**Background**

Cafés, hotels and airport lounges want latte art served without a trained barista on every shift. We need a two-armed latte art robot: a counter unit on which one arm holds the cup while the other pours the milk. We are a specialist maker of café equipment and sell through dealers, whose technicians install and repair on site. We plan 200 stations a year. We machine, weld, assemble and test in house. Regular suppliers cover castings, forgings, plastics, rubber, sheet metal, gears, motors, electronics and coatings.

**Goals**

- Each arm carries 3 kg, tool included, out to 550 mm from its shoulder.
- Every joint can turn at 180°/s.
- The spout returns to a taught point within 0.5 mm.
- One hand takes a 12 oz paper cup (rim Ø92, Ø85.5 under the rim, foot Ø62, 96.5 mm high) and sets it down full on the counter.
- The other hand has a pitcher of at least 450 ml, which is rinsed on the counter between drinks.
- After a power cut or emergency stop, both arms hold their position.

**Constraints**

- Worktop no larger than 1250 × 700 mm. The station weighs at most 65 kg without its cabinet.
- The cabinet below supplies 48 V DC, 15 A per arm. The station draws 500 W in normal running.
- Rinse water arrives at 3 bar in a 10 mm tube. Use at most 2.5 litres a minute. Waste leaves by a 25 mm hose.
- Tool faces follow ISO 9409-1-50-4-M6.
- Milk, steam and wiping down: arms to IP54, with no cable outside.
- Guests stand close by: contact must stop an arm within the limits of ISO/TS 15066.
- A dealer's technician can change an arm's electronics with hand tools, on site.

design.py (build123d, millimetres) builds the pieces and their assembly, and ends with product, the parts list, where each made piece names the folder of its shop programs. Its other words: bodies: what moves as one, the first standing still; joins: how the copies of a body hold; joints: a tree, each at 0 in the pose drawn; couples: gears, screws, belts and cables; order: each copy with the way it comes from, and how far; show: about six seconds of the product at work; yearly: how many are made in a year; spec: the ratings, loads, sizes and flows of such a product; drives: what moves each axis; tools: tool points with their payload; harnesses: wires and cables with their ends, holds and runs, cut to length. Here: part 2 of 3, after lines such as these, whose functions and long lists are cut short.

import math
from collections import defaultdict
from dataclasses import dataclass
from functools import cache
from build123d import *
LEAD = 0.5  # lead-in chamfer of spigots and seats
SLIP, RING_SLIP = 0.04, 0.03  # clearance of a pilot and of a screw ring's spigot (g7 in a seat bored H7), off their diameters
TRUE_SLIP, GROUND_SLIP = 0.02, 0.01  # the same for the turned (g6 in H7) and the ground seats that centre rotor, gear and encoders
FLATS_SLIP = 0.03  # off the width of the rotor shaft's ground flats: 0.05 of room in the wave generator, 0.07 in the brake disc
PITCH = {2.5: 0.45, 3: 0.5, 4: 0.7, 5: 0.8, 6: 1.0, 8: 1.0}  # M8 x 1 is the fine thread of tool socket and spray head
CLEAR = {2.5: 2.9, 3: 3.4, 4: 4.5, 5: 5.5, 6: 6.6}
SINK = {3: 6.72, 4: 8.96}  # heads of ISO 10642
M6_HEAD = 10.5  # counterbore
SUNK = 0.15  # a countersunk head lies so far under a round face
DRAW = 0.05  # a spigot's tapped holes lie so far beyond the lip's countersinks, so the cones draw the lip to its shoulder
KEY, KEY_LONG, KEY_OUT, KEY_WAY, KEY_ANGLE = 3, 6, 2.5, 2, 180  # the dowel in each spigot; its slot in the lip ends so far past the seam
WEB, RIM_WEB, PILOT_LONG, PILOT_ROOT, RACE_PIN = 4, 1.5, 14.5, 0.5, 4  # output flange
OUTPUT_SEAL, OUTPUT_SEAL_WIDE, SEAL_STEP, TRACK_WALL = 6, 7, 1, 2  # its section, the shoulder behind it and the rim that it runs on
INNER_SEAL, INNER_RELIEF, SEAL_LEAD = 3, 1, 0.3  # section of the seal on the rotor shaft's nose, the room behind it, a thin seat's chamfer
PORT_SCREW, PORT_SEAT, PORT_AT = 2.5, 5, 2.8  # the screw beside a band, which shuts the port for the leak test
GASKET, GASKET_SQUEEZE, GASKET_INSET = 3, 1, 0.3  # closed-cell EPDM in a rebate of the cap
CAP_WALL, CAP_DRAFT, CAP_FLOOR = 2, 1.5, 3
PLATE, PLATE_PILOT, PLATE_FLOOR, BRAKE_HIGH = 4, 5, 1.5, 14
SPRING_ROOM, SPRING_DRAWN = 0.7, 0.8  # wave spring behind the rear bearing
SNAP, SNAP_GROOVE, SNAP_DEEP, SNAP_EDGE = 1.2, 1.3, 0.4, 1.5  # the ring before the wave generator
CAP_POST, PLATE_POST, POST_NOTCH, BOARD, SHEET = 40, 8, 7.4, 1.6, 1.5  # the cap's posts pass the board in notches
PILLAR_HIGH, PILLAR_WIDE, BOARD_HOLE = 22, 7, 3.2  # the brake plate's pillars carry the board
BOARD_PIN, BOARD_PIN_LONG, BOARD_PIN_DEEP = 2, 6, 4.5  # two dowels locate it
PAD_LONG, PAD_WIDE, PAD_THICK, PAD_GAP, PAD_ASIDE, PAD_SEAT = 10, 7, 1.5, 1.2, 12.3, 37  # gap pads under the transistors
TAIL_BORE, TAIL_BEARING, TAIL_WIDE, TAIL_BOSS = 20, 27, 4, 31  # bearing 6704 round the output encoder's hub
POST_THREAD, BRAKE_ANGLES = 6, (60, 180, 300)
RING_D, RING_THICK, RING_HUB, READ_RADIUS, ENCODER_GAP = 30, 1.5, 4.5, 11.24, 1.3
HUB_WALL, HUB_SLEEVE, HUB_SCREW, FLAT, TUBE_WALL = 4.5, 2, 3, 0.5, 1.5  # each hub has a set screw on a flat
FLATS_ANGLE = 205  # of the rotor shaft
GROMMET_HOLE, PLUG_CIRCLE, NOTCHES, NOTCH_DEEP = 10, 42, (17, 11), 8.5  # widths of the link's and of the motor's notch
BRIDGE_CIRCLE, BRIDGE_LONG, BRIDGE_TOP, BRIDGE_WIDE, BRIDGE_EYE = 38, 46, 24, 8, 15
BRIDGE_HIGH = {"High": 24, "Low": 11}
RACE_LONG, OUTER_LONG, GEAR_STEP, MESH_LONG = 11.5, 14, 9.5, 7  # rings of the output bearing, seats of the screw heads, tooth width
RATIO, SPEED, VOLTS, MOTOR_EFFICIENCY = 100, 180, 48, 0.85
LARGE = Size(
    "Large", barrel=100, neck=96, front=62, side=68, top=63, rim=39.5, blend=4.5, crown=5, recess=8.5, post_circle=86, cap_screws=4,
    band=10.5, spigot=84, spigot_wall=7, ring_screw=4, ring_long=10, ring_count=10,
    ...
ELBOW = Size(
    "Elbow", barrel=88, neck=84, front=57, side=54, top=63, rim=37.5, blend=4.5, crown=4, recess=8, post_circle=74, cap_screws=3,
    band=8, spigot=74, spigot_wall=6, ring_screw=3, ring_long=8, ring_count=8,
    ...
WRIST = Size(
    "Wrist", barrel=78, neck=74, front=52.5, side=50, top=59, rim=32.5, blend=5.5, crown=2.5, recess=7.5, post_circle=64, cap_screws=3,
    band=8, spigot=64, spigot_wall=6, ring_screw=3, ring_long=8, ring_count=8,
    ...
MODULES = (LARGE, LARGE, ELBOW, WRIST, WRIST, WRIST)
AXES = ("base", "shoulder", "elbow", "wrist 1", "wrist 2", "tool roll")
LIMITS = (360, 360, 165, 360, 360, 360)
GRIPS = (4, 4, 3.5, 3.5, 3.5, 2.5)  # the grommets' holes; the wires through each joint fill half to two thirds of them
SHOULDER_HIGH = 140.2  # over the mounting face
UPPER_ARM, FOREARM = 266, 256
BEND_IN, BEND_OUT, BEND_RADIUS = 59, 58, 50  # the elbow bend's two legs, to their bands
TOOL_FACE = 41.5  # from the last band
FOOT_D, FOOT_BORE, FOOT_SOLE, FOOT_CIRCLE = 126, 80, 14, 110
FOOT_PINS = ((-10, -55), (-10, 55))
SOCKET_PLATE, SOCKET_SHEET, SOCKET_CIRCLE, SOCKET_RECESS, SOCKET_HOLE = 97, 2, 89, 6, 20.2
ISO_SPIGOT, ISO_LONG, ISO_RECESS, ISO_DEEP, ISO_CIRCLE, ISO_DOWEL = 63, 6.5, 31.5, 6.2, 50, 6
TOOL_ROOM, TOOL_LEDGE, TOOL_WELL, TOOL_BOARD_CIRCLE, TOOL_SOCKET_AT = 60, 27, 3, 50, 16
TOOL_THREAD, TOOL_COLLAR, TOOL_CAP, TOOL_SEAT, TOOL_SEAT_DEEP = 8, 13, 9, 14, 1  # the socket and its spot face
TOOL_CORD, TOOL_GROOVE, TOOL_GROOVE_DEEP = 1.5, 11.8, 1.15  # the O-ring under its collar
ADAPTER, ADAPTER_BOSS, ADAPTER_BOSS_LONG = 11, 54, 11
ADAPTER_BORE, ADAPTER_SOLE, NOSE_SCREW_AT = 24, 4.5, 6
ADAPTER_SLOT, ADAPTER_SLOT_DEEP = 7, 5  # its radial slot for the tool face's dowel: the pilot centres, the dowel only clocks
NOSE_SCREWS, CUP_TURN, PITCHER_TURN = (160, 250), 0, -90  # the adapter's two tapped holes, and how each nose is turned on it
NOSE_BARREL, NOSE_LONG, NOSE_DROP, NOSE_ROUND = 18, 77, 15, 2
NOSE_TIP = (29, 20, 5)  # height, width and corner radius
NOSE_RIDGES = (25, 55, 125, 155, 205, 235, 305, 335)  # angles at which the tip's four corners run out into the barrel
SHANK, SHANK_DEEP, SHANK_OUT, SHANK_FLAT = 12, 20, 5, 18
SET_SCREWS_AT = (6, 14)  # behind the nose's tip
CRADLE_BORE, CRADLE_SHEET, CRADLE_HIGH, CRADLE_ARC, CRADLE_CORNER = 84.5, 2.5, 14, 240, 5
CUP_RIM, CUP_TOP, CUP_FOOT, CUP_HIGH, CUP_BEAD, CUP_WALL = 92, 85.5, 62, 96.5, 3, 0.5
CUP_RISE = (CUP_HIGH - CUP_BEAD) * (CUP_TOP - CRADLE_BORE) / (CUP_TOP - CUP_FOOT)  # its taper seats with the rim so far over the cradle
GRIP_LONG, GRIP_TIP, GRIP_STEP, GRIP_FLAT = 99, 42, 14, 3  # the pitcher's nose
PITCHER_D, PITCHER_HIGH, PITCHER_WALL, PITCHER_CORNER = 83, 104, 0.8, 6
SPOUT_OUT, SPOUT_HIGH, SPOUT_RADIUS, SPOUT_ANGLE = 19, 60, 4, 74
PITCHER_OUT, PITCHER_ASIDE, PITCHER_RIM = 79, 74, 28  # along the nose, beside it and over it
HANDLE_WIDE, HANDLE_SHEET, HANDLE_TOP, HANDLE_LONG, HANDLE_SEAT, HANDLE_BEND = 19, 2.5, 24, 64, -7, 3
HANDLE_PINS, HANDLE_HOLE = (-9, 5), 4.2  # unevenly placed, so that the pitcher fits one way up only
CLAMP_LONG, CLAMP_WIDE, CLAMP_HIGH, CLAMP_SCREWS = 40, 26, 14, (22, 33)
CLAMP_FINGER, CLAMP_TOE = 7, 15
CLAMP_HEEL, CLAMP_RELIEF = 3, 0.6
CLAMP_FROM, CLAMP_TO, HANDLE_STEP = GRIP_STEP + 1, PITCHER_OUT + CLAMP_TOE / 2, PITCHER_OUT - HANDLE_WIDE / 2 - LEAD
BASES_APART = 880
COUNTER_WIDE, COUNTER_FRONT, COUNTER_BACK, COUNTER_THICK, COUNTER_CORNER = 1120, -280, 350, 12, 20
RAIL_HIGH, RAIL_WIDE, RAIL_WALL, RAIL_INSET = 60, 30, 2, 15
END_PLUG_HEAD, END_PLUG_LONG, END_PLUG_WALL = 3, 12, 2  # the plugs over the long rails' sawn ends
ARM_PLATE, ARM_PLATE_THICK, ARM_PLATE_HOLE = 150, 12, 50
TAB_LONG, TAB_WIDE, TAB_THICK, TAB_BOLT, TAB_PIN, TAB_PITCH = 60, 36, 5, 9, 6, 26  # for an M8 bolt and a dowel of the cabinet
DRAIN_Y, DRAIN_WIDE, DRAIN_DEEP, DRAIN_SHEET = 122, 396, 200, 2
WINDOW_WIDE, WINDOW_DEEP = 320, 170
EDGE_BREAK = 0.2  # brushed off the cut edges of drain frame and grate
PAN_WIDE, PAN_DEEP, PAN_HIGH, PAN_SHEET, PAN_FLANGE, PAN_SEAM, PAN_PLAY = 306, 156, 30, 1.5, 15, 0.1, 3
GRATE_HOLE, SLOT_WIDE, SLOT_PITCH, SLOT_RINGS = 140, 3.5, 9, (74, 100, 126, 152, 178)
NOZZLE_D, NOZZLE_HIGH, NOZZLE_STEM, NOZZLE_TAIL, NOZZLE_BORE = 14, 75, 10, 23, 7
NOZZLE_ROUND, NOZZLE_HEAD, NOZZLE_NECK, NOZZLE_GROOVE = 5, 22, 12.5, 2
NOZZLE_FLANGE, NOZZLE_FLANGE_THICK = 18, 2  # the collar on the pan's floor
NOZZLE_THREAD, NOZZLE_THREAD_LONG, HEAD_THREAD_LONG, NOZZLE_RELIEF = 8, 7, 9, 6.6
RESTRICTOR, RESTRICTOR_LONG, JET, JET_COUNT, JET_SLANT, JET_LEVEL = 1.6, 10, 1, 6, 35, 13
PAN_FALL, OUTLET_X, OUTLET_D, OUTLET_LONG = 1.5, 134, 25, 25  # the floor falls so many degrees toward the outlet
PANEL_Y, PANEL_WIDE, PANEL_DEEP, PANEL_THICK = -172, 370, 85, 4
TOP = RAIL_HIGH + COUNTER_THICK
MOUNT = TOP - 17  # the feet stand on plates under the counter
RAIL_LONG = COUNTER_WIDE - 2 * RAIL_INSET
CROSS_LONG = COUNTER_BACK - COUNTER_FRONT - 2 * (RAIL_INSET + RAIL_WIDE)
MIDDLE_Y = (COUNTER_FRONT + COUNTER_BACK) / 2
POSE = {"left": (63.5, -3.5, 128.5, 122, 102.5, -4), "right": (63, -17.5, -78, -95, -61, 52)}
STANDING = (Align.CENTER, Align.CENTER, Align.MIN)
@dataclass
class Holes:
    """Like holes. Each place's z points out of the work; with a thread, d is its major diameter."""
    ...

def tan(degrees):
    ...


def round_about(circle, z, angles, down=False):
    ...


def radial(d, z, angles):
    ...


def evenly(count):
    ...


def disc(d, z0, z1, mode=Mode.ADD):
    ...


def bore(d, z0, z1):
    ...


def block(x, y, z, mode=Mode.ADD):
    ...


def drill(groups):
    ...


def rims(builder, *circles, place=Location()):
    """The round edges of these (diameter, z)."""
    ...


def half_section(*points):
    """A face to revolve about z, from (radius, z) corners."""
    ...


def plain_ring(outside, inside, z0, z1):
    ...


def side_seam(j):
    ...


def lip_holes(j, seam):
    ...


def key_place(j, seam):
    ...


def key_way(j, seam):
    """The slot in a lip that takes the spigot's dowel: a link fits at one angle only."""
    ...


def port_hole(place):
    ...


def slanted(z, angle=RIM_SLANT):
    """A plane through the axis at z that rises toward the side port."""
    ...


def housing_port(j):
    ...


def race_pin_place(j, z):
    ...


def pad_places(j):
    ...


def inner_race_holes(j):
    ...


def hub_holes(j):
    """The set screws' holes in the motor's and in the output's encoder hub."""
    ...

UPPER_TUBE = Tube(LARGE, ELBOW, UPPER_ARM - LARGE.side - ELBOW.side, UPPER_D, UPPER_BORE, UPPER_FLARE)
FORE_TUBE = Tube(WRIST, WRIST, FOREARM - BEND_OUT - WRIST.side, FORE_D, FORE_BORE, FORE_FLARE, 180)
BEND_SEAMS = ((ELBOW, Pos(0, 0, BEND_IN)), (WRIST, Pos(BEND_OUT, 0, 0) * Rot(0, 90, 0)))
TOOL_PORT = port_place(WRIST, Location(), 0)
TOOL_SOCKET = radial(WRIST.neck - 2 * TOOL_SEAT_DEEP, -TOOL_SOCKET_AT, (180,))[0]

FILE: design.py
def tool_flange_holes():
    return [Holes(round_about(ISO_CIRCLE, -TOOL_FACE, evenly(4), down=True), 6, 11, 9),
            Holes(round_about(ISO_CIRCLE, -TOOL_FACE, (0,), down=True), ISO_DOWEL, ISO_DEEP, reamed=True),
            Holes(round_about(TOOL_BOARD_CIRCLE, -TOOL_LEDGE, (90, 270)), 3, 9, 7.5),
            Holes([TOOL_SOCKET], TOOL_THREAD, 12, 9), lip_holes(WRIST, Location()), port_hole(TOOL_PORT)]


def make_tool_flange():
    j = WRIST
    with BuildPart() as flange:
        disc(j.lip, -j.band / 2, j.band / 2)
        disc(j.neck, ISO_LONG - TOOL_FACE, -j.band / 2)
        disc(ISO_SPIGOT - 0.02, -TOOL_FACE, 0)
        bore(ISO_RECESS, -TOOL_FACE, ISO_DEEP - TOOL_FACE)
        bore(j.spigot, -j.band / 2 - LEAD, j.band / 2)
        bore(TOOL_ROOM, -TOOL_LEDGE, 0)
        bore(TOOL_BOARD_CIRCLE - 8, -TOOL_LEDGE - TOOL_WELL, 0)
        chamfer(rims(flange, (j.neck, ISO_LONG - TOOL_FACE)), 2.5)
        chamfer(rims(flange, (ISO_RECESS, -TOOL_FACE)), 1)
        chamfer(rims(flange, (ISO_SPIGOT - 0.02, -TOOL_FACE), (j.spigot, j.band / 2)), LEAD)
        key_way(j, Location())
        with Locations(TOOL_PORT):
            bore(PORT_SEAT, 0, 1)
        with Locations(TOOL_SOCKET):
            bore(TOOL_SEAT, 0, 2 * TOOL_SEAT_DEEP)
        drill(tool_flange_holes())
    return flange.part


def make_tool_board():
    with BuildPart() as board:
        disc(TOOL_ROOM - 2, 0, BOARD)
        drill([Holes(round_about(TOOL_BOARD_CIRCLE, BOARD, (90, 270)), BOARD_HOLE, BOARD)])
    return board.part


def make_tool_socket():
    with BuildPart() as socket:  # M8 panel socket to IEC 61076-2-104, under its dust cap
        disc(TOOL_THREAD, -6, 0)
        disc(TOOL_COLLAR, 0, TOOL_CAP)
        fillet(rims(socket, (TOOL_COLLAR, TOOL_CAP)), 2)
        add(plain_ring(TOOL_GROOVE, TOOL_THREAD, 0, TOOL_GROOVE_DEEP), mode=Mode.SUBTRACT)
    return socket.part


def adapter_holes():
    top = ADAPTER + ADAPTER_BOSS_LONG
    return [Holes(round_about(ISO_CIRCLE, top, evenly(4)), CLEAR[6], top + 1),
            Holes(radial(ADAPTER_BOSS, ADAPTER + NOSE_SCREW_AT, NOSE_SCREWS), 4, 10, 8)]


def make_adapter():
    """The plate between tool face and nose; the nose hides its bolts."""
    top = ADAPTER + ADAPTER_BOSS_LONG
    with BuildPart() as adapter:
        disc(ISO_SPIGOT, 0, ADAPTER)
        disc(ISO_RECESS - SLIP, -4, 0)  # ISO 9409-1-50-4-M6
        disc(ADAPTER_BOSS - SLIP, ADAPTER, top)
        bore(ADAPTER_BORE, -4, top)
        chamfer(rims(adapter, (ISO_RECESS - SLIP, -4), (ADAPTER_BOSS - SLIP, top)), LEAD)
        with Locations(*round_about(ISO_CIRCLE, 0, evenly(4))):
            bore(M6_HEAD, ADAPTER_SOLE, top)
        with BuildSketch(Pos(ISO_CIRCLE / 2, 0)):
            SlotOverall(ADAPTER_SLOT, ISO_DOWEL + TRUE_SLIP)
        extrude(amount=ADAPTER_SLOT_DEEP, mode=Mode.SUBTRACT)
        drill(adapter_holes())
    return adapter.part


def nose_holes(turn):
    return Holes(radial(ISO_SPIGOT, NOSE_SCREW_AT, [a - turn for a in NOSE_SCREWS]), CLEAR[4], 6, sink=SINK[4] + 2 * SUNK)


def nose_socket():
    """The seat on the adapter's boss"""
    bore(ADAPTER_BOSS, 0, ADAPTER_BOSS_LONG + LEAD)


def nose_tip(high, wide, corner):
    """Flat at its sides, and slightly crowned above and below."""
    with BuildSketch() as tip:
        Rectangle(2 * high, wide)
        for turn in (0, 180):
            with Locations(Rot(0, 0, turn) * Pos(high / 2, 0)):
                Circle(high, mode=Mode.INTERSECT)
        fillet(tip.vertices(), corner)
    return tip.sketch


@cache
def cup_nose_body(barrel, tip, long):
    """A round barrel that blends into an oblong tip under the axis."""
    drop = NOSE_DROP * (long - NOSE_BARREL) / (NOSE_LONG - NOSE_BARREL)
    with BuildPart() as body:
        with BuildSketch(Plane.XY.offset(NOSE_BARREL)) as root:
            with BuildLine():
                for start, end in zip(NOSE_RIDGES, NOSE_RIDGES[1:] + NOSE_RIDGES[:1]):
                    CenterArc((0, 0), barrel / 2, start, (end - start) % 360)
            make_face()
        with BuildSketch(Pos(-drop, 0, long)):
            add(nose_tip(*tip))
        loft()
        fillet(body.faces().sort_by(Axis.Z)[-1].edges(), NOSE_ROUND)
        extrude(root.sketch, NOSE_BARREL, dir=(0, 0, -1))
    return body.part


def cup_nose_room():
    return cup_nose_body(ADAPTER_BOSS - 3, (35, 29, 10), NOSE_LONG - SHANK_DEEP - 7)


def set_screw_places(under):
    return [Pos(-NOSE_DROP - under, 0, NOSE_LONG - at) * Rot(0, -90, 0) for at in SET_SCREWS_AT]


def cup_nose_holes():
    return [Holes([Pos(-NOSE_DROP, 0, NOSE_LONG)], SHANK, SHANK_DEEP, reamed=True),
            Holes(set_screw_places(NOSE_TIP[0] / 2 + 1.5), 4, 15, 13), nose_holes(CUP_TURN)]


def make_cup_nose():
    with BuildPart() as nose:
        add(cup_nose_body(ISO_SPIGOT, NOSE_TIP, NOSE_LONG))
        add(cup_nose_room(), mode=Mode.SUBTRACT)
        nose_socket()
        chamfer(rims(nose, (ADAPTER_BOSS, 0)), LEAD)
        drill(cup_nose_holes())
    return nose.part


def make_cradle_shank():
    with BuildPart() as shank:
        disc(SHANK - SLIP, -SHANK_DEEP, SHANK_OUT)
        chamfer(rims(shank, (SHANK - SLIP, -SHANK_DEEP)), LEAD)
        block((-SHANK, 1 - SHANK / 2), (-SHANK, SHANK), (-SHANK_DEEP, SHANK_FLAT - SHANK_DEEP), Mode.SUBTRACT)  # flat for the set screws
    return shank.part


def make_cradle():
    """An open ring about z, whose upper edge at z = 0 takes the cup's taper; its middle lies toward +x."""
    r = CRADLE_BORE / 2
    with BuildPart() as cradle:
        strip = half_section((r, -CRADLE_HIGH), (r + CRADLE_SHEET, -CRADLE_HIGH), (r + CRADLE_SHEET, 0), (r, 0))
        revolve(strip.rotate(Axis.Z, -CRADLE_ARC / 2), Axis.Z, CRADLE_ARC)
        fillet([e for e in cradle.edges() if abs(e.length - CRADLE_SHEET) < 1e-3], CRADLE_CORNER)
    return cradle.part


def make_cup():
    """A paper cup; z = 0 is the underside of its rolled rim."""
    top, foot, low = CUP_TOP / 2, CUP_FOOT / 2, CUP_BEAD - CUP_HIGH
    with BuildPart() as cup:
        revolve(half_section((0, low + 5), (foot - CUP_WALL, low + 5), (foot - CUP_WALL, low), (foot, low), (top, 0), (CUP_RIM / 2, 0),
                             (CUP_RIM / 2, CUP_BEAD), (top - CUP_WALL, CUP_BEAD), (top - CUP_WALL, 0), (foot + 0.2, low + 5.5), (0, low + 5.5)), Axis.Z)
        fillet(rims(cup, (CUP_RIM, 0), (CUP_RIM, CUP_BEAD), (CUP_TOP - 2 * CUP_WALL, CUP_BEAD)), 1.2)
    return cup.part


def make_latte():
    top, foot, low, level = CUP_TOP / 2 - CUP_WALL, CUP_FOOT / 2 + 0.2, CUP_BEAD - CUP_HIGH + 5.5, -1
    with BuildPart() as latte:
        revolve(half_section((0, low), (foot, low), (top - (top - foot) * level / low, level), (0, level)), Axis.Z)
    return latte.part


def on_flat(x, y, z):
    return Pos(x, y, z) * Rot(0, 90, 0)


def pitcher_nose_holes():
    return [Holes([on_flat(GRIP_FLAT, 0, z) for z in CLAMP_SCREWS], 5, 14, 11),
            Holes([on_flat(HANDLE_SEAT, y, PITCHER_OUT) for y in HANDLE_PINS], 4, 6.2, reamed=True), nose_holes(PITCHER_TURN)]


def pitcher_nose_blank():
    r = ISO_SPIGOT / 2
    with BuildPart() as nose:
        with BuildSketch(Plane.XZ):
            with BuildLine():
                TangentArc((r, NOSE_BARREL), (GRIP_TIP / 2, GRIP_LONG), tangent=(0, 1))
                Polyline((GRIP_TIP / 2, GRIP_LONG), (0, GRIP_LONG), (0, 0), (r, 0), (r, NOSE_BARREL))
            make_face()
        revolve(axis=Axis.Z)
        fillet(rims(nose, (GRIP_TIP, GRIP_LONG)), 2)
        nose_socket()
        chamfer(rims(nose, (ADAPTER_BOSS, 0)), LEAD)
    return nose.part


def make_pitcher_nose():
    """A tapered nose, cut back in two steps on the pitcher's side (+x)."""
    r = ISO_SPIGOT / 2
    with BuildPart() as nose:
        add(pitcher_nose_blank())
        block((GRIP_FLAT, r + 1), (-r - 1, r + 1), (GRIP_STEP, GRIP_LONG), Mode.SUBTRACT)
        block((HANDLE_SEAT, r), (-r, r), (HANDLE_STEP, GRIP_LONG), Mode.SUBTRACT)
        drill(pitcher_nose_holes())
    return nose.part


def clamp_holes():
    places = [on_flat(GRIP_FLAT + CLAMP_HIGH, 0, z) for z in CLAMP_SCREWS]
    return [Holes(places, CLEAR[5], CLAMP_HIGH + 1), Holes(places, 9.5, 6)]


def make_handle_clamp():
    """A strap clamp: it stands on its heel, and its screws draw the toe down on the handle."""
    wide = (-CLAMP_WIDE / 2, CLAMP_WIDE / 2)
    with BuildPart() as clamp:
        block((GRIP_FLAT, GRIP_FLAT + CLAMP_HIGH), wide, (CLAMP_FROM, CLAMP_FROM + CLAMP_LONG))
        block((GRIP_FLAT, GRIP_FLAT + CLAMP_FINGER), wide, (CLAMP_FROM, CLAMP_TO))
        block((HANDLE_SEAT + HANDLE_SHEET, GRIP_FLAT), wide, (CLAMP_TO - CLAMP_TOE, CLAMP_TO))
        block((GRIP_FLAT, GRIP_FLAT + CLAMP_RELIEF), wide, (CLAMP_FROM + CLAMP_HEEL, CLAMP_TO - CLAMP_TOE), Mode.SUBTRACT)
        drill(clamp_holes())
    return clamp.part


@cache
def pitcher_body(inset=0, over=0):
    """A can along z with its rim at 0 and a V spout toward +x; over runs it on past the rim."""
    lean = Vector(SPOUT_OUT / SPOUT_HIGH, 0, 1)
    half, tip = math.radians(SPOUT_ANGLE / 2), PITCHER_D / 2 + SPOUT_OUT - SPOUT_RADIUS
    apex, root = tip + (SPOUT_RADIUS - inset) / math.sin(half), 24
    with BuildPart() as spout:
        with BuildSketch(Plane(origin=lean * over)) as vee:
            Polygon((apex, 0), (root, (apex - root) * math.tan(half)), (root, (root - apex) * math.tan(half)), align=None)
            fillet(vee.vertices().sort_by(Axis.X)[-1], SPOUT_RADIUS - inset)
        extrude(amount=lean.length * (SPOUT_HIGH + 10 + over), dir=-lean)
    with BuildPart() as body:
        with Locations(Rot(0, 0, 180)):
            disc(PITCHER_D - 2 * inset, inset - PITCHER_HIGH, over)
        fillet(body.edges().sort_by(Axis.Z)[0], PITCHER_CORNER - inset)
        add(spout.part)
    return body.part


def make_pitcher():
    with BuildPart() as pitcher:
        add(pitcher_body())
        add(pitcher_body(PITCHER_WALL, 1), mode=Mode.SUBTRACT)
    return pitcher.part


HANDLE_AXIS = PITCHER_ASIDE - HANDLE_SEAT
HANDLE_REACH = HANDLE_AXIS - PITCHER_D / 2 + 2


def make_handle():
    """A U of strip: its back lies on z = 0 along x, its legs rise to the pitcher's wall and are coped to it."""
    with BuildPart() as handle:
        with BuildSketch(Plane.XZ):
            for inset, mode in ((0, Mode.ADD), (HANDLE_SHEET, Mode.SUBTRACT)):
                with Locations((HANDLE_TOP - HANDLE_LONG / 2, HANDLE_REACH)):
                    RectangleRounded(HANDLE_LONG - 2 * inset, 2 * (HANDLE_REACH - inset), HANDLE_BEND + HANDLE_SHEET - inset, mode=mode)
            Rectangle(2 * HANDLE_LONG, 2 * HANDLE_REACH, mode=Mode.INTERSECT)
        extrude(amount=HANDLE_WIDE / 2, both=True)
        with Locations(on_flat(0, 0, HANDLE_AXIS) * Rot(0, 0, 180)):
            bore(PITCHER_D, -HANDLE_LONG, HANDLE_LONG)
        drill([Holes([Pos(x, 0, HANDLE_SHEET) for x in HANDLE_PINS], HANDLE_HOLE, HANDLE_SHEET)])
    return handle.part


# ================================================================ counter
BASES = {"left": Pos(-BASES_APART / 2, 0, MOUNT), "right": Pos(BASES_APART / 2, 0, MOUNT)}


def rail_holes():
    return [Holes([Pos(0, 0, -RAIL_HIGH / 2) * Rot(180, 0, 0)], 5, RAIL_WALL + 2)]  # vents a closed rail in welding, and hangs it for coating


def make_rail(long):
    with BuildPart() as rail:
        with BuildSketch(Plane.YZ):
            RectangleRounded(RAIL_WIDE, RAIL_HIGH, 2 * RAIL_WALL)
            RectangleRounded(RAIL_WIDE - 2 * RAIL_WALL, RAIL_HIGH - 2 * RAIL_WALL, RAIL_WALL, mode=Mode.SUBTRACT)
        extrude(amount=long / 2, both=True)
        drill(rail_holes())
    return rail.part


def make_end_plug():
    """Its head lies on the rail's end at z = 0 and covers the sawn edges"""
    # Its ribs are sold oversize and bend back in the tube; drawn plain and as fitted
    wide, high = RAIL_WIDE - 2 * RAIL_WALL, RAIL_HIGH - 2 * RAIL_WALL
    with BuildPart() as plug:
        with BuildSketch():
            RectangleRounded(RAIL_HIGH, RAIL_WIDE, 2 * RAIL_WALL)
        extrude(amount=END_PLUG_HEAD)
        fillet(plug.edges().group_by(Axis.Z)[-1], END_PLUG_WALL)
        with BuildSketch():
            RectangleRounded(high, wide, RAIL_WALL)
            RectangleRounded(high - 2 * END_PLUG_WALL, wide - 2 * END_PLUG_WALL, RAIL_WALL / 2, mode=Mode.SUBTRACT)
        extrude(amount=-END_PLUG_LONG)
        chamfer(plug.faces().sort_by(Axis.Z)[0].outer_wire().edges(), 2 * LEAD)
    return plug.part


def tab_holes():
    return [Holes([Pos(-TAB_PITCH / 2, 0, TAB_THICK)], TAB_BOLT, TAB_THICK + 1), Holes([Pos(TAB_PITCH / 2, 0, TAB_THICK)], TAB_PIN, TAB_THICK + 2, reamed=True)]


def make_frame_tab():
    """Four of them bolt the frame down on the cabinet, and two across the diagonal are dowelled to it"""
    with BuildPart() as tab:
        Box(TAB_LONG, TAB_WIDE, TAB_THICK, align=STANDING)
        drill(tab_holes())
    return tab.part


def arm_plate_holes():
    return [Holes(round_about(FOOT_CIRCLE, 0, evenly(4)), 6, ARM_PLATE_THICK + 4, ARM_PLATE_THICK + 2),
            Holes([Pos(x, y, 0) for x, y in FOOT_PINS], 5, 6, reamed=True)]


def make_arm_plate():
    with BuildPart() as plate:
        Box(ARM_PLATE, ARM_PLATE, ARM_PLATE_THICK, align=(Align.CENTER, Align.CENTER, Align.MAX))
        bore(ARM_PLATE_HOLE, -ARM_PLATE_THICK, 0)
        drill(arm_plate_holes())
    return plate.part


def make_counter():
    with BuildPart() as counter:
        with BuildSketch():
            with Locations((0, MIDDLE_Y)):
                RectangleRounded(COUNTER_WIDE, COUNTER_BACK - COUNTER_FRONT, COUNTER_CORNER)  # it ends at the appliances
            with Locations((0, DRAIN_Y)):
                RectangleRounded(PAN_WIDE + 2 * (PAN_FLANGE + PAN_PLAY), PAN_DEEP + 2 * (PAN_FLANGE + PAN_PLAY), 8, mode=Mode.SUBTRACT)
            with GridLocations(BASES_APART, 0, 2, 1):
                Circle(FOOT_D / 2 + 3, mode=Mode.SUBTRACT)
        extrude(amount=-COUNTER_THICK)
        with BuildSketch(Pos(0, PANEL_Y)):
            SlotOverall(PANEL_WIDE + 1, PANEL_DEEP + 1)
        extrude(amount=-PANEL_THICK, mode=Mode.SUBTRACT)
    return counter.part


def make_pickup_panel():
    with BuildPart() as panel:
        with BuildSketch():
            SlotOverall(PANEL_WIDE, PANEL_DEEP)
        extrude(amount=-PANEL_THICK)
    return panel.part


def drain_frame_blank():
    with BuildPart() as frame:
        with BuildSketch():
            RectangleRounded(DRAIN_WIDE, DRAIN_DEEP, 3)
            RectangleRounded(WINDOW_WIDE, WINDOW_DEEP, 2, mode=Mode.SUBTRACT)
        extrude(amount=DRAIN_SHEET)
    return frame.part


def make_drain_frame():
    with BuildPart() as frame:
        add(drain_frame_blank())
        chamfer(frame.edges().group_by(Axis.Z)[-1], EDGE_BREAK)
    return frame.part


PAN_FLOOR = Pos(0, 0, PAN_SHEET / 2) * Rot(0, PAN_FALL, 0) * Pos(0, 0, -PAN_SHEET / 2)  # its underside
PAN_HOLES = ((0, NOZZLE_STEM + 0.3), (OUTLET_X, OUTLET_D - 3))  # place along it, and diameter


def pan_bend(place, long):
    """A quarter bend about the place's x, from its -z to its +y."""
    with BuildSketch(Plane(place * Plane.YZ.location)) as quarter:
        Circle(2 * PAN_SHEET)
        Circle(PAN_SHEET, mode=Mode.SUBTRACT)
        Rectangle(PAN_HIGH, PAN_HIGH, align=(Align.MIN, Align.MAX), mode=Mode.INTERSECT)
    extrude(quarter.sketch, long / 2, both=True)


def make_drain_pan():
    """A folded tray whose floor falls through z = 0 toward the outlet; its level flanges are welded under the frame and carry the grate"""
    # Its corner seams and bend reliefs are TIG welded shut; they are drawn as folded
    t, bend, x, y = PAN_SHEET, 2 * PAN_SHEET, PAN_WIDE / 2, PAN_DEEP / 2
    end, side, fall, flange = x - t / 2, x - t - PAN_SEAM, tan(PAN_FALL), (PAN_HIGH - t, PAN_HIGH)
    with BuildPart() as pan:
        with BuildSketch(Plane.XZ):
            with BuildLine():
                FilletPolyline((-x - PAN_FLANGE, PAN_HIGH - t / 2), (-end, PAN_HIGH - t / 2), (-end, t / 2 + end * fall), (end, t / 2 - end * fall),
                               (end, PAN_HIGH - t / 2), (x + PAN_FLANGE, PAN_HIGH - t / 2), radius=1.5 * t)
            trace(line_width=t)
        extrude(amount=y - bend - PAN_SEAM, both=True)
        with Locations(PAN_FLOOR):
            block((bend + PAN_SEAM - x, x - bend - PAN_SEAM), (bend - y, y - bend), (0, t))
        for s in (-1, 1):
            turn = Rot(0, 0, 90 - 90 * s)
            pan_bend(PAN_FLOOR * turn * Pos(0, y - bend, bend), 2 * (x - bend - PAN_SEAM))
            pan_bend(turn * Pos(0, y + t, PAN_HIGH - bend) * Rot(180, 0, 0), 2 * (x - bend - PAN_SEAM))
            with BuildSketch(Plane.XZ.offset(s * (y - t / 2))):
                foot = t / 2 + 1.5 * t / math.cos(math.radians(PAN_FALL))
                Polygon((-side, foot + side * fall), (side, foot - side * fall), (side, PAN_HIGH - bend), (-side, PAN_HIGH - bend), align=None)
            extrude(amount=t / 2, both=True)
            with Locations(turn):
                block((x - t, x), (t + PAN_SEAM - y, y - t - PAN_SEAM), (foot - s * (x - bend) * fall, PAN_HIGH - bend))
                block((x + t, x + PAN_FLANGE), (PAN_SEAM - y - t, y + t - PAN_SEAM), flange)
                block((-x - PAN_FLANGE, x + PAN_FLANGE), (y + t, y + PAN_FLANGE), flange)
        drill([Holes([PAN_FLOOR * Pos(at, 0, t)], d, t + 1) for at, d in PAN_HOLES])
    return pan.part


def grate_slots():
    """From, to and y of the slots on one side: rows, broken where rings about the opening cross them."""
    reach, rows = WINDOW_WIDE / 2 - 9, int((WINDOW_DEEP / 2 - 10) // SLOT_PITCH)
    for y in (k * SLOT_PITCH for k in range(-rows, rows + 1)):
        for inner, outer in zip(SLOT_RINGS, SLOT_RINGS[1:]):
            start = max(math.sqrt(max((inner + 2) ** 2 - y * y, 0)), 2)
            end = min(math.sqrt((outer - 2) ** 2 - y * y), reach)
            if end - start > 2 * SLOT_WIDE:
                yield round(start), round(end), y


def grate_blank():
    with BuildPart() as grate:
        with BuildSketch():
            RectangleRounded(WINDOW_WIDE - 3, WINDOW_DEEP - 3, 2)
            Circle(GRATE_HOLE / 2, mode=Mode.SUBTRACT)
            for start, end, y in grate_slots():
                with Locations(((start + end) / 2, y), (-(start + end) / 2, y)):
                    SlotOverall(end - start, SLOT_WIDE, mode=Mode.SUBTRACT)
        extrude(amount=SHEET)
    return grate.part


def make_grate():
    with BuildPart() as grate:
        add(grate_blank())
        levels = grate.edges().group_by(Axis.Z)
        chamfer(levels[0] + levels[-1], EDGE_BREAK)
    return grate.part


HEAD_SEAT = NOZZLE_HIGH - NOZZLE_HEAD
NOZZLE_END = HEAD_SEAT + NOZZLE_THREAD_LONG


def water_way(start, end):
    """A drilled bore with its point."""
    bore(NOZZLE_BORE, start, end)
    with Locations((0, 0, end)):
        Cone(NOZZLE_BORE / 2, 0, NOZZLE_BORE / 2 * tan(20), align=STANDING, mode=Mode.SUBTRACT)


def nozzle_blank():
    collar = PAN_SHEET + NOZZLE_FLANGE / 2 * tan(PAN_FALL)
    with BuildPart() as nozzle:
        disc(NOZZLE_STEM, -NOZZLE_TAIL, collar)  # for the 10 mm push-in fitting of the rinse valve in the cabinet
        disc(NOZZLE_FLANGE, collar, collar + NOZZLE_FLANGE_THICK)
        disc(NOZZLE_D, collar, HEAD_SEAT - NOZZLE_GROOVE)
        disc(NOZZLE_NECK, collar, HEAD_SEAT)
        disc(NOZZLE_THREAD, HEAD_SEAT, NOZZLE_END)
        chamfer(rims(nozzle, (NOZZLE_STEM, -NOZZLE_TAIL)), LEAD)
        chamfer(rims(nozzle, (NOZZLE_THREAD, NOZZLE_END)), (NOZZLE_THREAD - NOZZLE_RELIEF) / 2)
        water_way(-NOZZLE_TAIL, NOZZLE_END - RESTRICTOR_LONG)
        bore(RESTRICTOR, 0, NOZZLE_END)
    return nozzle.part


def make_nozzle():
    """The rinser's stalk, welded upright on the pan's floor, with the restrictor in its tip."""
    with BuildPart() as nozzle:
        add(nozzle_blank())
        add(plain_ring(NOZZLE_D, NOZZLE_RELIEF, HEAD_SEAT, HEAD_SEAT + NOZZLE_GROOVE), mode=Mode.SUBTRACT)
    return nozzle.part


def jet_holes():
    """One jet to the pitcher's floor, a ring to its corner, and a level ring to its wall and spout"""
    centre = Pos(NOZZLE_D / 2 - NOZZLE_ROUND, 0, NOZZLE_HEAD - NOZZLE_ROUND)
    slanted_jets = [Rot(0, 0, a + 180 / JET_COUNT) * centre * Rot(0, JET_SLANT, 0) * Pos(0, 0, NOZZLE_ROUND) for a in evenly(JET_COUNT)]
    return [Holes([Pos(0, 0, NOZZLE_HEAD), *slanted_jets, *radial(NOZZLE_D, JET_LEVEL, evenly(JET_COUNT))], JET, NOZZLE_ROUND + 0.5)]


def spray_head_blank():
    with BuildPart() as head:
        disc(NOZZLE_D, 0, NOZZLE_HEAD)
        fillet(rims(head, (NOZZLE_D, NOZZLE_HEAD)), NOZZLE_ROUND)
        water_way(0, NOZZLE_HEAD - NOZZLE_ROUND)
        bore(NOZZLE_THREAD, 0, HEAD_THREAD_LONG)
    return head.part


def make_spray_head():
    """It is screwed down on the stalk with PTFE tape, and comes off for descaling."""
    with BuildPart() as head:
        add(spray_head_blank())
        drill(jet_holes())
    return head.part


def make_outlet():
    return plain_ring(OUTLET_D, OUTLET_D - 3, -OUTLET_LONG, 0)  # stub for a 25 mm waste hose


# ================================================================ list of pieces
GREY, STEEL, BRUSHED = "#85868e paint", "steel", "stainless steel"
ALUMINIUM, CASTING, STAINLESS, MILD = "aluminium 6061-T6", "aluminium A356", "stainless steel 304", "mild steel S235"
ALUMINIUM_SHEET, HARD_ALUMINIUM, SHAFT_STEEL = "aluminium 5052-H32", "aluminium 7075-T6", "alloy steel 42CrMo4"
PIECES, PLACES, BODIES = {}, defaultdict(list), defaultdict(list)
JOINS, JOINTS, COUPLES, DRIVES, TOOLS = [], [], [], [], []


def made(name, material, finish, **more):
    PIECES[name] = {"folder": name.lower().replace(" ", "_"), "material": material, "finish": finish, **more}
    return name


def bought(name, sold_as, finish=STEEL, **more):
    PIECES[name] = {"bought": sold_as, "finish": finish, **more}
    return name


def cap_screw(d, long):
    """Like the sunk screws, set screws and standoffs, it is set with medium thread locker."""
    return bought(f"Cap screw M{d}x{long}", f"ISO4762 M{d}x{long}", BRUSHED)

def drive_screw(d, long):
    """Class 12.9, for the rings that carry a joint's torque by friction: M3 to 1.3 N m (wrists 1.1), M4 to 4, M5 to 8."""
    return bought(f"Drive screw M{d}x{long}", f"ISO4762 M{d}x{long} class 12.9, with locking patch", "blackened steel")


def sunk_screw(d, long):
    return bought(f"Sunk screw M{d}x{long}", f"ISO10642 M{d}x{long}", BRUSHED)


def set_screw(d, long):
    return bought(f"Set screw M{d}x{long}", f"ISO4026 M{d}x{long}", BRUSHED)


def sealing_screw(d, long):
    return bought(f"Sealing screw M{d}x{long}", f"ISO4762 M{d}x{long} with a sealing ring under its head and a locking patch", BRUSHED)


def grommet(hole):
    # It is closed round the threaded harness and then pushed into its eye; drawn without its slit
    return bought(f"Grommet {hole}", f"split rubber grommet {hole} x {GROMMET_HOLE} x {SHEET}", "black rubber", material="rubber NBR", grams=0.5)


def dowel(d, long):
    return bought(f"Dowel {d}x{long}", f"ISO2338 {d}x{long}")


def thread(male, d, place, long, pitch=None):
    return {"male": male, "d": d, "pitch": pitch or PITCH[d], "from": point(place), "to": point(place, 0, 0, -long)}


def standoff(long, stud):
    threads = [thread(True, 3, Location(), stud), thread(False, 3, Pos(0, 0, long), POST_THREAD)]
    return bought(f"Standoff {long}", f"steel hexagon standoff M3 x {long}, male and female", "zinc steel", material="steel", grams=0.16 * long, threads=threads)


def point(frame, x=0, y=0, z=0):
    return [round(v, 3) for v in (frame * Pos(x, y, z)).position]


def way(frame, x=0, y=0, z=1):
    return [round(v, 6) for v in (frame * Pos(x, y, z)).position - frame.position]


def fit(piece, body, place):
    """Adds one copy of a piece to a body, and gives its name."""
    PLACES[piece].append(place)
    BODIES[body].append(f"{piece}-{len(PLACES[piece])}")
    return BODIES[body][-1]


def put(names, frame, travel):
    """A step of assembly: the copies come along the frame's z, from behind if the travel is negative."""
    return {"put": names if isinstance(names, list) else [names], "from": way(frame, z=math.copysign(1, travel)), "travel": abs(travel)}


def fasten(piece, body, places, travel=30):
    return [put(fit(piece, body, place), place, travel) for place in places]


def pin(piece, body, places, into):
    """Dowels that are pressed into a copy."""
    steps = fasten(piece, body, places)
    JOINS.extend([step["put"][0], into, "press"] for step in steps)  # m6 in a reamed hole; drawn at the nominal size
    return steps


# ================================================================ joints and arms
def seam_key(j, body, seam, spigot):
    return pin(dowel(KEY, KEY_LONG), body, [key_place(j, seam) * Pos(0, 0, KEY_OUT - KEY_LONG)], spigot)


def screw_ring(j, body, seam):
    """Radial screws through a lip into the spigot, which is wetted with flange sealant, and the band that is stretched over their heads."""
    places = [p * Pos(0, 0, DRAW - SUNK) for p in lip_holes(j, seam * Pos(0, 0, DRAW)).places]
    screws = fasten(sunk_screw(j.ring_screw, j.ring_long), body, places, 14)
    return [*screws, {"put": [fit(made(f"{j.name} band", "rubber NBR", "#33343a plastic"), body, seam)], "in_place": "opened"}]


class Module:
    """One joint, built aside: its case is fast to one body, its output to the next or the last."""

    def __init__(self, side, k, case, output):
        self.j, self.name, self.case, self.seam = MODULES[k], f"{side} {AXES[k]}", case, output * Pos(0, 0, -MODULES[k].front)
        before, after = f"{side} link {k}" if k else "counter", f"{side} link {k + 1}"
        self.body, self.driven = (after, before) if k < 2 else (before, after)  # base and shoulder turn on their own outputs
        self.axis, self.rotor = AXES[k], f"{self.name} rotor"
        # Both shafts' flats lie toward the rim's low side, where a key reaches the hubs' set screws.
        self.flats, self.tube_flat = (case * Rot(0, 0, angle) for angle in (FLATS_ANGLE, self.j.hub_angle))
        self.grip = grommet(GRIPS[k])
        self.steps = [*self.fit_motor(), *self.fit_gear(output), *self.fit_output(output), *self.fit_brake(), *self.fit_board(), *self.fit_tail()]
        j, axis = self.j, {"type": "hinge", "at": point(case), "axis": way(case)}
        # The range is the module's own; the controller keeps the arm clear of the counter and of the other arm.
        JOINTS.append({"name": self.name, "on": before, "moves": after, "range": [s * LIMITS[k] - POSE[side][k] for s in (-1, 1)], **axis})
        JOINTS.append({"name": self.rotor, "on": self.body, "moves": self.rotor, **axis})
        COUPLES.append({"follows": self.rotor, "drive": self.name, "ratio": RATIO if k < 2 else -RATIO, "between": [self.cam, self.cup], "unit": True})
        DRIVES.append({"joint": self.name, "by": [self.stator, self.magnets], "rated": j.rated, "peak": j.peak, "speed": SPEED, "brake": True})

    def at(self, z):
        return self.case * Pos(0, 0, z)

    def fit_motor(self):
        j, n, case = self.j, self.j.name, self.case
        motor = f"frameless servo motor {j.motor} x {j.stack}, 48 V {j.watts} W, class F, with a 10k NTC thermistor in its winding"
        self.housing = fit(made(f"{n} housing", CASTING, GREY), self.body, case)
        self.stator = fit(bought(f"{n} stator", motor, "copper", grams=0.8 * j.motor_grams), self.body, case)
        self.magnets = fit(bought(f"{n} rotor", motor, "nickel", grams=0.2 * j.motor_grams), self.rotor, case)
        self.shaft = fit(made(f"{n} rotor shaft", SHAFT_STEEL, STEEL), self.rotor, self.flats)
        seal = bought(f"Shaft seal {j.shaft}", f"radial shaft seal {j.shaft} x {j.seal} x {j.seal_wide}", "black rubber", material="rubber NBR", grams=2)
        seal = fit(seal, self.body, self.at(j.shoulder))
        inner, outer = (bought(f"Bearing {j.bearing_name} {ring}", f"BEARING {j.bearing_name}") for ring in ("inner", "outer"))
        front, rear = ([fit(inner, self.rotor, self.at(z)), fit(outer, self.body, self.at(z))] for z in (j.bulkhead - j.bearing_wide, j.journal))
        self.shield = fit(made(f"{n} brake plate", ALUMINIUM, "aluminium"), self.body, case)
        spring = bought(f"Wave spring {j.bearing}", f"wave spring washer for a {j.bearing} mm bearing, {5 * j.shaft} N at {SPRING_ROOM} mm",
                        material="spring steel", grams=0.6, flexible=True)
        spring = fit(spring, self.body, self.at(j.journal + j.bearing_wide))
        JOINS.extend([[self.stator, self.housing, "glue"], [self.magnets, self.shaft, "glue"]])
        JOINS.extend([part, self.shaft, "press"] for part in (front[0], rear[0]))
        JOINS.append([seal, self.housing, "press"])  # sold oversize and with a tight lip; drawn as fitted
        rotor = [{"put": [self.shaft]}, put(self.magnets, case, 50), put(front, case, -25), put(rear, case, 35)]
        return [{"group": self.rotor, "steps": rotor},
                {"put": [self.housing]}, put(self.stator, case, 70), put(seal, case, -40), put(f"@{self.rotor}", case, 90),
                put(spring, case, 55), put(self.shield, case, 55),
                *fasten(standoff(CAP_POST, 10), self.body, [case * p for p in round_about(j.post_circle, j.brake, j.post_angles)], 55)]

    def fit_gear(self, output):
        j, n, case = self.j, self.j.name, self.case
        unit = f"strain wave reducer size {j.gear_size}, {j.series} series, {RATIO}:1, {j.rated} N m, hollow, with crossed roller bearing"
        outer, spline, inner, self.cup, self.cam = (
            fit(bought(f"{n} {part}", unit, grams=share * j.gear_grams), body, frame) for part, share, body, frame in (
                ("outer race", 0.18, self.body, case), ("circular spline", 0.48, self.body, case), ("inner race", 0.23, self.driven, output),
                ("flexspline", 0.03, self.driven, output), ("wave generator", 0.08, self.rotor, self.flats)))
        PIECES[f"{n} inner race"]["threads"] = [thread(False, j.flange_screw, p, 10) for p in inner_race_holes(j).places]
        ring = bought(f"Snap ring {j.shaft}", f"circlip without lugs for a {j.shaft} mm shaft, {SNAP} thick", material="spring steel", grams=1, flexible=True)
        ring = fit(ring, self.rotor, self.flats * Pos(0, 0, j.cam))
        seal = bought(f"{n} output seal", f"radial shaft seal {j.track} x {j.mouth} x {OUTPUT_SEAL_WIDE} with dust lip", "black rubber",
                      material="rubber NBR", grams=j.track / 5)
        seal = fit(seal, self.body, self.at(j.track_end) * Rot(180, 0, 0))
        JOINS.extend([[ring, self.shaft, "snap"], [seal, self.housing, "press"]])
        screws = round_about(j.gear_circle, j.output + GEAR_STEP, evenly(j.gear_count), down=True)
        # The dowel is pressed on the bench, with an anvil under the cup's boss, so that no force goes through the rollers.
        gear = [{"put": [inner, self.cup, outer, spline, self.cam]},
                *pin(dowel(RACE_PIN, 2 * WEB), self.driven, [output * race_pin_place(j, j.output + WEB)], inner)]
        return [{"group": f"{self.name} gear", "steps": gear}, put(f"@{self.name} gear", case, -40),
                *fasten(drive_screw(j.gear_screw, j.gear_screw_long), self.body, [case * p for p in screws], 45),
                put(ring, case, -30), put(seal, case, -15)]

    def fit_output(self, output):
        j, n, case, body = self.j, self.j.name, self.case, self.driven
        flange = fit(made(f"{n} output flange", HARD_ALUMINIUM, "aluminium"), body, self.seam)
        tube = fit(made(f"{n} wire tube", STAINLESS, BRUSHED), body, self.tube_flat)
        seal = bought(f"Inner seal {j.nose}", f"radial shaft seal {j.nose} x {j.inner_seal} x {INNER_SEAL}", "black rubber", material="rubber NBR", grams=1.5)
        seal = fit(seal, body, self.at(j.output + PILOT_LONG) * Rot(180, 0, 0))  # it keeps the grease out of the rotor shaft's bore
        JOINS.extend([part, flange, "press"] for part in (tube, seal))
        steps = [{"put": [flange]}, *seam_key(j, body, self.seam, flange), put(tube, case, 20), put(seal, case, 110),
                 put(fit(made(f"{n} glide ring", "PTFE", "#85868e plastic"), body, self.seam * Pos(0, 0, j.band / 2)), case, 110)]
        screws = round_about(j.flange_circle, j.output - WEB, evenly(j.flange_count), down=True)
        feet = output * Pos(0, 0, j.output - WEB) * Rot(0, 0, j.bridge_angle) * Rot(180, 0, 0)
        self.eye = feet * Pos(0, 0, BRIDGE_HIGH[j.bridge] - SHEET)
        self.outer_grommet = fit(self.grip, body, self.eye)
        return [{"group": f"{self.name} output", "steps": steps}, put(f"@{self.name} output", case, -110),
                *fasten(drive_screw(j.flange_screw, 12), body, [output * p for p in screws]),
                put(fit(made(f"{j.bridge} bridge", ALUMINIUM_SHEET, "aluminium"), body, feet), feet, 20),
                *fasten(cap_screw(3, 5), body, [feet * p for p in round_about(BRIDGE_CIRCLE, SHEET, (0, 180))])]

    def fit_encoder(self, use, body, flat, hole, slip=0):
        """Two steps: the ring goes on its shaft; with the board in place it is slid against a 0.4 plastic feeler on its chips, and screwed tight."""
        long = math.floor(hole.depth)
        ring = bought(f"{self.j.name} {use} encoder", f"nonius magnet ring {RING_D}, 32 and 31 pole pairs, on a set-screw hub", "black plastic",
                      material="steel", grams=15, threads=[thread(False, HUB_SCREW, hole.places[0], hole.depth - FLAT)])
        screw = flat * hole.places[0] * Pos(0, 0, long - hole.depth - slip / 2)
        return [put(fit(ring, body, flat), self.case, 30), *fasten(set_screw(HUB_SCREW, long), body, [screw], long + 1)]

    def fit_brake(self):
        j, n, case = self.j, self.j.name, self.case
        unit = f"spring-applied brake {j.brake_d} x {BRAKE_HIGH}, {j.brake_nm} N m, 48 V 5 W"
        self.brake = fit(bought(f"{n} brake", unit, "blackened steel", grams=0.9 * j.brake_grams), self.body, self.at(j.brake))
        lining = fit(bought(f"{n} brake disc", unit, grams=0.1 * j.brake_grams), self.rotor, self.flats * Pos(0, 0, j.brake))
        screws = round_about(j.brake_d - 5, j.brake + BRAKE_HIGH, BRAKE_ANGLES)
        return [put([self.brake, lining], case, 45), *fasten(cap_screw(2.5, 18), self.body, [case * p for p in screws], 50)]

    def fit_board(self):
        j, n, case = self.j, self.j.name, self.case
        self.board = fit(made(f"{n} drive board", "FR4", "green"), self.body, self.at(j.board))
        pad = bought("Gap pad", f"thermal gap pad {PAD_LONG} x {PAD_WIDE} x {PAD_THICK}, 6 W/mK, insulating, self-adhesive", "#8fa3b8 rubber",
                     material="silicone", grams=0.3)
        pads = [fit(pad, self.body, case * p) for p in pad_places(j)]
        JOINS.extend([pad, self.shield, "glue"] for pad in pads)
        pins = [case * p for p in round_about(j.post_circle, j.board - BOARD_PIN_DEEP, j.pin_angles)]
        ring_on, ring_set = self.fit_encoder("motor", self.rotor, self.flats, hub_holes(j)[0], FLATS_SLIP)
        return [*pin(dowel(BOARD_PIN, BOARD_PIN_LONG), self.body, pins, self.shield), put(pads, case, 25), ring_on, put(self.board, case, 25),
                *fasten(standoff(PLATE_POST, 6), self.body, [case * p for p in round_about(j.post_circle, j.board + BOARD, j.mount_angles)]),
                ring_set, *self.fit_encoder("output", self.driven, self.tube_flat, hub_holes(j)[1])]

    def fit_tail(self):
        """The harness plate finds its place by the bearing. The link's wires are then drawn through both bare eyes, and the grommets follow."""
        j, case, self.tail = self.j, self.case, f"{self.name} tail"
        self.plate = fit(made(f"{j.name} harness plate", ALUMINIUM, "aluminium"), self.body, case)
        unit = f"thin-section ball bearing 6704-ZZ, {TAIL_BORE} x {TAIL_BEARING} x {TAIL_WIDE}"
        inner, outer = (fit(bought(f"Bearing 6704 {ring}", unit, grams=3), body, self.at(j.tail_seat)) for ring, body in (("inner", self.driven), ("outer", self.body)))
        JOINS.append([outer, self.plate, "glue"])  # retaining compound
        self.grommet = fit(self.grip, self.body, self.at(j.plate - SHEET))
        return [{"group": self.tail, "steps": [{"put": [self.plate]}, put([inner, outer], case, -10)]}, put(f"@{self.tail}", case, 20),
                *fasten(cap_screw(3, 8), self.body, [case * p for p in round_about(j.post_circle, j.plate, j.mount_angles)]),
                put(self.outer_grommet, self.eye, 10), put(self.grommet, case, 15)]

    def built(self, frame, travel):
        return [{"group": self.name, "steps": self.steps}, put(f"@{self.name}", frame, travel)]

    def output_ring(self):
        return screw_ring(self.j, self.driven, self.seam)

    def close(self):
        j, case = self.j, self.case
        gasket = fit(made(f"{j.name} gasket", "foam", "#45464c rubber"), self.body, case * slanted(j.rim).location * Pos(GASKET_INSET, 0, 0))
        cap = fit(made(f"{j.name} cap", "PC-ABS", "#85868e plastic"), self.body, case)
        screws = [case * p for p in round_about(j.post_circle, j.posts + CAP_FLOOR, j.post_angles)]
        return [put(gasket, case, 45), put(cap, case, 45), *fasten(sealing_screw(3, 8), self.body, screws, 15),
                *fasten(sealing_screw(PORT_SCREW, 5), self.body, [case * housing_port(j)], 15)]


def arm_frames(side):
    """Where the six cases and their outputs lie."""
    q = POSE[side]
    out1 = BASES[side] * Pos(0, 0, SHOULDER_HIGH)
    case1 = out1 * Rot(0, 0, q[0])
    out2 = case1 * side_seam(LARGE) * Pos(0, 0, LARGE.front)
    case2 = out2 * Rot(0, 0, 180 + q[1])
    case3 = case2 * Pos(UPPER_ARM, 0, 0) * Rot(0, 0, 180)
    out3 = case3 * Rot(0, 0, 180 + q[2])
    cases, outputs = [case1, case2, case3], [out1, out2, out3]
    case = out3 * Pos(FOREARM, 0, -ELBOW.front - BEND_IN) * Rot(0, 180, 0)
    for angle in q[3:]:
        cases.append(case)
        outputs.append(case * Rot(0, 0, angle))
        case = outputs[-1] * Pos(0, 0, -WRIST.front) * side_seam(WRIST).inverse()
    return cases, outputs


class Arm:
    """Foot, six joints, links and tool flange, from the counter outward."""

    def __init__(self, side):
        self.side, self.base, self.hand, self.tubes = side, BASES[side], f"{side} link 6", {}
        self.steps = self.fit_foot()
        self.modules = [Module(side, k, *frames) for k, frames in enumerate(zip(*arm_frames(side)))]
        base, shoulder, elbow, wrist1, wrist2, roll = self.modules
        for module in (base, shoulder):
            self.steps += [*module.built(module.seam, 20), *module.output_ring()]
        self.steps += self.fit_tube("Upper arm", UPPER_TUBE, shoulder.case * side_seam(LARGE), elbow)
        self.bend = elbow.seam * Pos(0, 0, -BEND_IN)
        self.steps += [put(fit(made("Elbow bend", CASTING, GREY), elbow.driven, self.bend), self.bend, -20), *elbow.output_ring()]
        self.steps += self.fit_tube("Forearm", FORE_TUBE, self.bend * BEND_SEAMS[1][1], wrist1)
        for last, module in ((wrist1, wrist2), (wrist2, roll)):
            self.steps += [*module.built(last.seam, -20), *last.output_ring()]
        self.steps += [*self.fit_tool_flange(roll.seam), *roll.output_ring()]
        self.steps += [step for module in self.modules for step in module.close()]
        self.tool = roll.seam * Pos(0, 0, -TOOL_FACE) * Rot(180, 0, 0)
        TOOLS.append({"on": self.flange, "at": point(self.tool), "payload_kg": 3})
        self.steps += self.fit_adapter()

    def fit_foot(self):
        base, group = self.base, f"{self.side} foot"
        under = base * Pos(0, 0, SOCKET_RECESS - SOCKET_SHEET)
        socket = bought("Base socket", "M23 panel plug, 12 pins, 160 V, 8 A a pin, with leads", "nickel", material="brass", grams=45,
                        threads=[thread(True, 20, Pos(0, 0, 9), 9, 1.5)])
        nut = bought("Socket nut", "lock nut M20x1.5", "nickel", material="brass", grams=5, threads=[thread(False, 20, Pos(0, 0, 3), 3, 1.5)])
        self.base_socket = fit(socket, "counter", under)
        steps = [{"put": [fit(made("Foot", ALUMINIUM, GREY), "counter", base)]},
                 put(fit(made("Socket plate", ALUMINIUM_SHEET, "aluminium"), "counter", under), base, -15),
                 put(self.base_socket, base, -20), put(fit(nut, "counter", base * Pos(0, 0, SOCKET_RECESS)), base, 90),
                 *fasten(cap_screw(3, 8), "counter", [under * p for p in round_about(SOCKET_CIRCLE, 0, (0, 90, 180, 270), down=True)])]
        return [*pin(dowel(5, 10), "counter", [base * Pos(x, y, -6) for x, y in FOOT_PINS], f"Arm plate-{len(PLACES['Foot'])}"),
                {"group": group, "steps": steps}, put(f"@{group}", base, 40),
                *fasten(cap_screw(6, 25), "counter", [base * p for p in round_about(FOOT_CIRCLE, FOOT_SOLE, evenly(4))], 100),
                put(self.fit_skirt(), base, 80)]

    def fit_skirt(self):
        skirt = fit(made("Skirt", "ABS", "#4c4e5e plastic"), "counter", self.base * Pos(0, 0, TOP - MOUNT))
        JOINS.append([skirt, "Counter-1", "glue"])  # bedded in silicone; a second bead closes the gap round the foot and in its scallops
        return skirt

    def fit_tube(self, name, t, near, module):
        far = module.case * side_seam(t.far)
        self.tubes[name] = fit(made(name, ALUMINIUM, GREY), module.body, near)
        keys = [step for j, seam in t.seams() for step in seam_key(j, module.body, near * seam, self.tubes[name])]
        group = f"{self.side} {name.lower()}"
        return [{"group": group, "steps": [{"put": [self.tubes[name]]}, *keys]}, put(f"@{group}", near, 20), *screw_ring(t.near, module.body, near),
                *module.built(far, -20), *screw_ring(t.far, module.body, far)]

    def fit_tool_flange(self, seam):
        group, self.port = f"{self.side} tool flange", seam * TOOL_SOCKET
        socket = bought("Tool socket", "M8 panel socket, 4 pins, 30 V 3 A, with leads and dust cap", "#85868e plastic", material="brass", grams=6,
                        threads=[thread(True, TOOL_THREAD, Location(), 6)])
        self.flange = fit(made("Tool flange", ALUMINIUM, GREY), self.hand, seam)
        self.tool_board = fit(made("Tool board", "FR4", "green"), self.hand, seam * Pos(0, 0, -TOOL_LEDGE))
        self.tool_socket = fit(socket, self.hand, self.port)
        ring = bought("Socket O-ring", f"ORING {TOOL_THREAD}x{TOOL_CORD}", "black rubber", material="rubber NBR")
        ring = fit(ring, self.hand, self.port * Pos(0, 0, TOOL_GROOVE_DEEP / 2))
        screws = [seam * p for p in round_about(TOOL_BOARD_CIRCLE, BOARD - TOOL_LEDGE, (90, 270))]
        steps = [{"put": [self.flange]}, put(self.tool_board, seam, 35), *fasten(cap_screw(3, 8), self.hand, screws, 40),
                 *fasten(sealing_screw(PORT_SCREW, 5), self.hand, [seam * TOOL_PORT], 15), put(ring, self.port, 15), put(self.tool_socket, self.port, 15)]
        return [{"group": group, "steps": steps}, put(f"@{group}", seam, -20)]

    def fit_adapter(self):
        tool = self.tool
        return [*pin(dowel(6, 10), self.hand, [tool * Pos(ISO_CIRCLE / 2, 0, -ISO_DEEP)], self.flange),
                put(fit(made("Adapter", ALUMINIUM, GREY), self.hand, tool), tool, 15),
                *fasten(cap_screw(6, 12), self.hand, [tool * p for p in round_about(ISO_CIRCLE, ADAPTER_SOLE, evenly(4))])]

    def nose(self, turn):
        return self.tool * Pos(0, 0, ADAPTER) * Rot(0, 0, turn)

    def fit_nose(self, name, turn):
        nose = self.nose(turn)
        screws = [nose * p * Pos(0, 0, -SUNK) for p in nose_holes(turn).places]
        return [put(fit(name, self.hand, nose), nose, 20), *fasten(sunk_screw(4, 10), self.hand, screws, 14)]


def fit_cup_tool(arm):
    nose, hand = arm.nose(CUP_TURN), arm.hand
    tip = nose * Pos(-NOSE_DROP, 0, NOSE_LONG)
    edge = tip * Pos(CRADLE_HIGH / 2, 0, SHANK_OUT + CRADLE_SHEET + CRADLE_BORE / 2) * Rot(0, 90, 0)
    rim = edge * Pos(0, 0, CUP_RISE)
    shank, cradle = fit(made("Cradle shank", STAINLESS, BRUSHED), hand, tip), fit(made("Cradle", STAINLESS, BRUSHED), hand, edge)
    cup = fit(bought("Cup", "paper cup 12 oz", "#1b1c30 paint", inside="white paint", material="card", grams=10, prop=True), hand, rim)
    latte = fit(bought("Latte", "caffe latte", "#eeb866 paint", material="water", grams=350, prop=True), hand, rim)
    JOINS.append([cradle, shank, "weld"])  # TIG
    JOINS.extend([[cup, cradle, "rests"], [latte, cup, "rests"]])
    return [*arm.fit_nose(made("Cup nose", CASTING, "#96979e paint"), CUP_TURN),
            {"group": "cradle", "steps": [{"put": [shank]}, put(cradle, tip, 10)]}, put("@cradle", tip, 30),
            *fasten(set_screw(4, 8), hand, [nose * p for p in set_screw_places(SHANK / 2 - 1 + 8)], 15),
            put(cup, rim, CUP_HIGH + 5), put(latte, rim, CUP_HIGH)]


def fit_pitcher_tool(arm):
    nose, hand = arm.nose(PITCHER_TURN), arm.hand
    seat = nose * on_flat(HANDLE_SEAT, 0, PITCHER_OUT) * Rot(0, 0, 90)
    pitcher = fit(made("Pitcher", STAINLESS, BRUSHED), hand, nose * Pos(PITCHER_ASIDE, PITCHER_RIM, PITCHER_OUT) * Rot(-90, 0, 0))
    handle, clamp = fit(made("Handle", STAINLESS, BRUSHED), hand, seat), fit(made("Handle clamp", ALUMINIUM, "#5c5d66 paint"), hand, nose)
    JOINS.append([handle, pitcher, "weld"])  # TIG
    return [*arm.fit_nose(made("Pitcher nose", ALUMINIUM, "#96979e paint"), PITCHER_TURN),
            *pin(dowel(4, 8), hand, [seat * Pos(x, 0, -6.2) for x in HANDLE_PINS], "Pitcher nose-1"),
            {"group": "pitcher", "steps": [{"put": [pitcher]}, put(handle, seat, -20)]}, put("@pitcher", seat, 45),
            {"put": [clamp], "path": [way(seat, z=9), way(nose, z=100)]},
            *fasten(cap_screw(5, 16), hand, [nose * p * Pos(0, 0, -6) for p in clamp_holes()[0].places], 130)]  # to 2 N m


def fit_counter():
    """The cabinet's welded top frame, the counter on it."""
    paint, body, drain = "#26272c paint", "counter", Pos(0, DRAIN_Y, TOP)
    floor, up = drain * Pos(0, 0, -PAN_HIGH), Location()
    long = [fit(made("Long rail", MILD, paint), body, Pos(0, MIDDLE_Y + s * (CROSS_LONG + RAIL_WIDE) / 2, RAIL_HIGH / 2)) for s in (-1, 1)]
    cross = [fit(made("Cross rail", MILD, paint), body, Pos((s * BASES_APART + t * (ARM_PLATE + RAIL_WIDE)) / 2, MIDDLE_Y, RAIL_HIGH / 2) * Rot(0, 0, 90))
             for s in (-1, 1) for t in (-1, 1)]
    plates = [fit(made("Arm plate", MILD, paint), body, base) for base in BASES.values()]
    tabs = [fit(made("Frame tab", MILD, paint), body, Pos(t * BASES_APART / 2, MIDDLE_Y + s * (CROSS_LONG - TAB_WIDE) / 2) * Rot(0, 0, 90 + 90 * t))
            for s in (-1, 1) for t in (-1, 1)]
    plug = bought("End plug", f"ribbed tube plug {RAIL_HIGH} x {RAIL_WIDE} for a wall of {RAIL_WALL}", "black plastic", material="LDPE", grams=8)
    ends = [place * Rot(0, 90 * s, 0) * Pos(0, 0, RAIL_LONG / 2) for place in PLACES["Long rail"] for s in (-1, 1)]
    plugs = [fit(plug, body, end) for end in ends]
    counter = fit(made("Counter", "acrylic", "#3b3d50 plastic"), body, Pos(0, 0, TOP))  # mineral-filled solid surface sheet
    panel = fit(bought("Pickup panel", "toughened glass pane 370 x 85 x 4", "black plastic", material="glass", grams=300), body, Pos(0, PANEL_Y, TOP))
    frame, pan, outlet, nozzle, head, grate = (fit(made(name, STAINLESS, BRUSHED), body, place) for name, place in (
        ("Drain frame", drain), ("Drain pan", floor), ("Outlet", floor * PAN_FLOOR * Pos(OUTLET_X, 0, 0)), ("Nozzle", floor),
        ("Spray head", floor * Pos(0, 0, HEAD_SEAT)), ("Grate", drain)))
    PIECES["Nozzle"]["threads"] = [thread(True, NOZZLE_THREAD, Pos(0, 0, NOZZLE_END), NOZZLE_THREAD_LONG - NOZZLE_GROOVE)]
    PIECES["Spray head"]["threads"] = [thread(False, NOZZLE_THREAD, Rot(180, 0, 0), HEAD_THREAD_LONG)]
    JOINS.extend([[a, b, "weld"] for a in cross for b in long] + [[plates[k // 2], rail, "weld"] for k, rail in enumerate(cross)])  # MIG
    JOINS.extend([tab, long[k // 2], "weld"] for k, tab in enumerate(tabs))  # MIG
    JOINS.extend([plug, long[k // 2], "press"] for k, plug in enumerate(plugs))  # after coating
    JOINS.extend([[part, pan, "weld"] for part in (frame, outlet, nozzle)])  # TIG
    JOINS.extend([counter, part, "glue"] for part in (*long, *cross, panel, frame))  # silicone
    JOINS.append([grate, pan, "rests"])
    return [{"put": long[:1]}, put(cross, up, 70), put(long[1], up, 70), put(plates, up, 30), put(tabs, up, 70),
            *(put(plug, end, 20) for plug, end in zip(plugs, ends)), put(counter, up, 20), put(panel, up, 10),
            {"group": "drain", "steps": [{"put": [pan]}, put(outlet, up, -10), put(nozzle, up, NOZZLE_TAIL + PAN_HIGH), put(frame, up, 60)]},
            put("@drain", up, 70), put(head, up, 15), put(grate, up, 60)]


ORDER = fit_counter()
LEFT, RIGHT = Arm("left"), Arm("right")
ORDER += [*LEFT.steps, *RIGHT.steps, *fit_pitcher_tool(RIGHT), *fit_cup_tool(LEFT)]
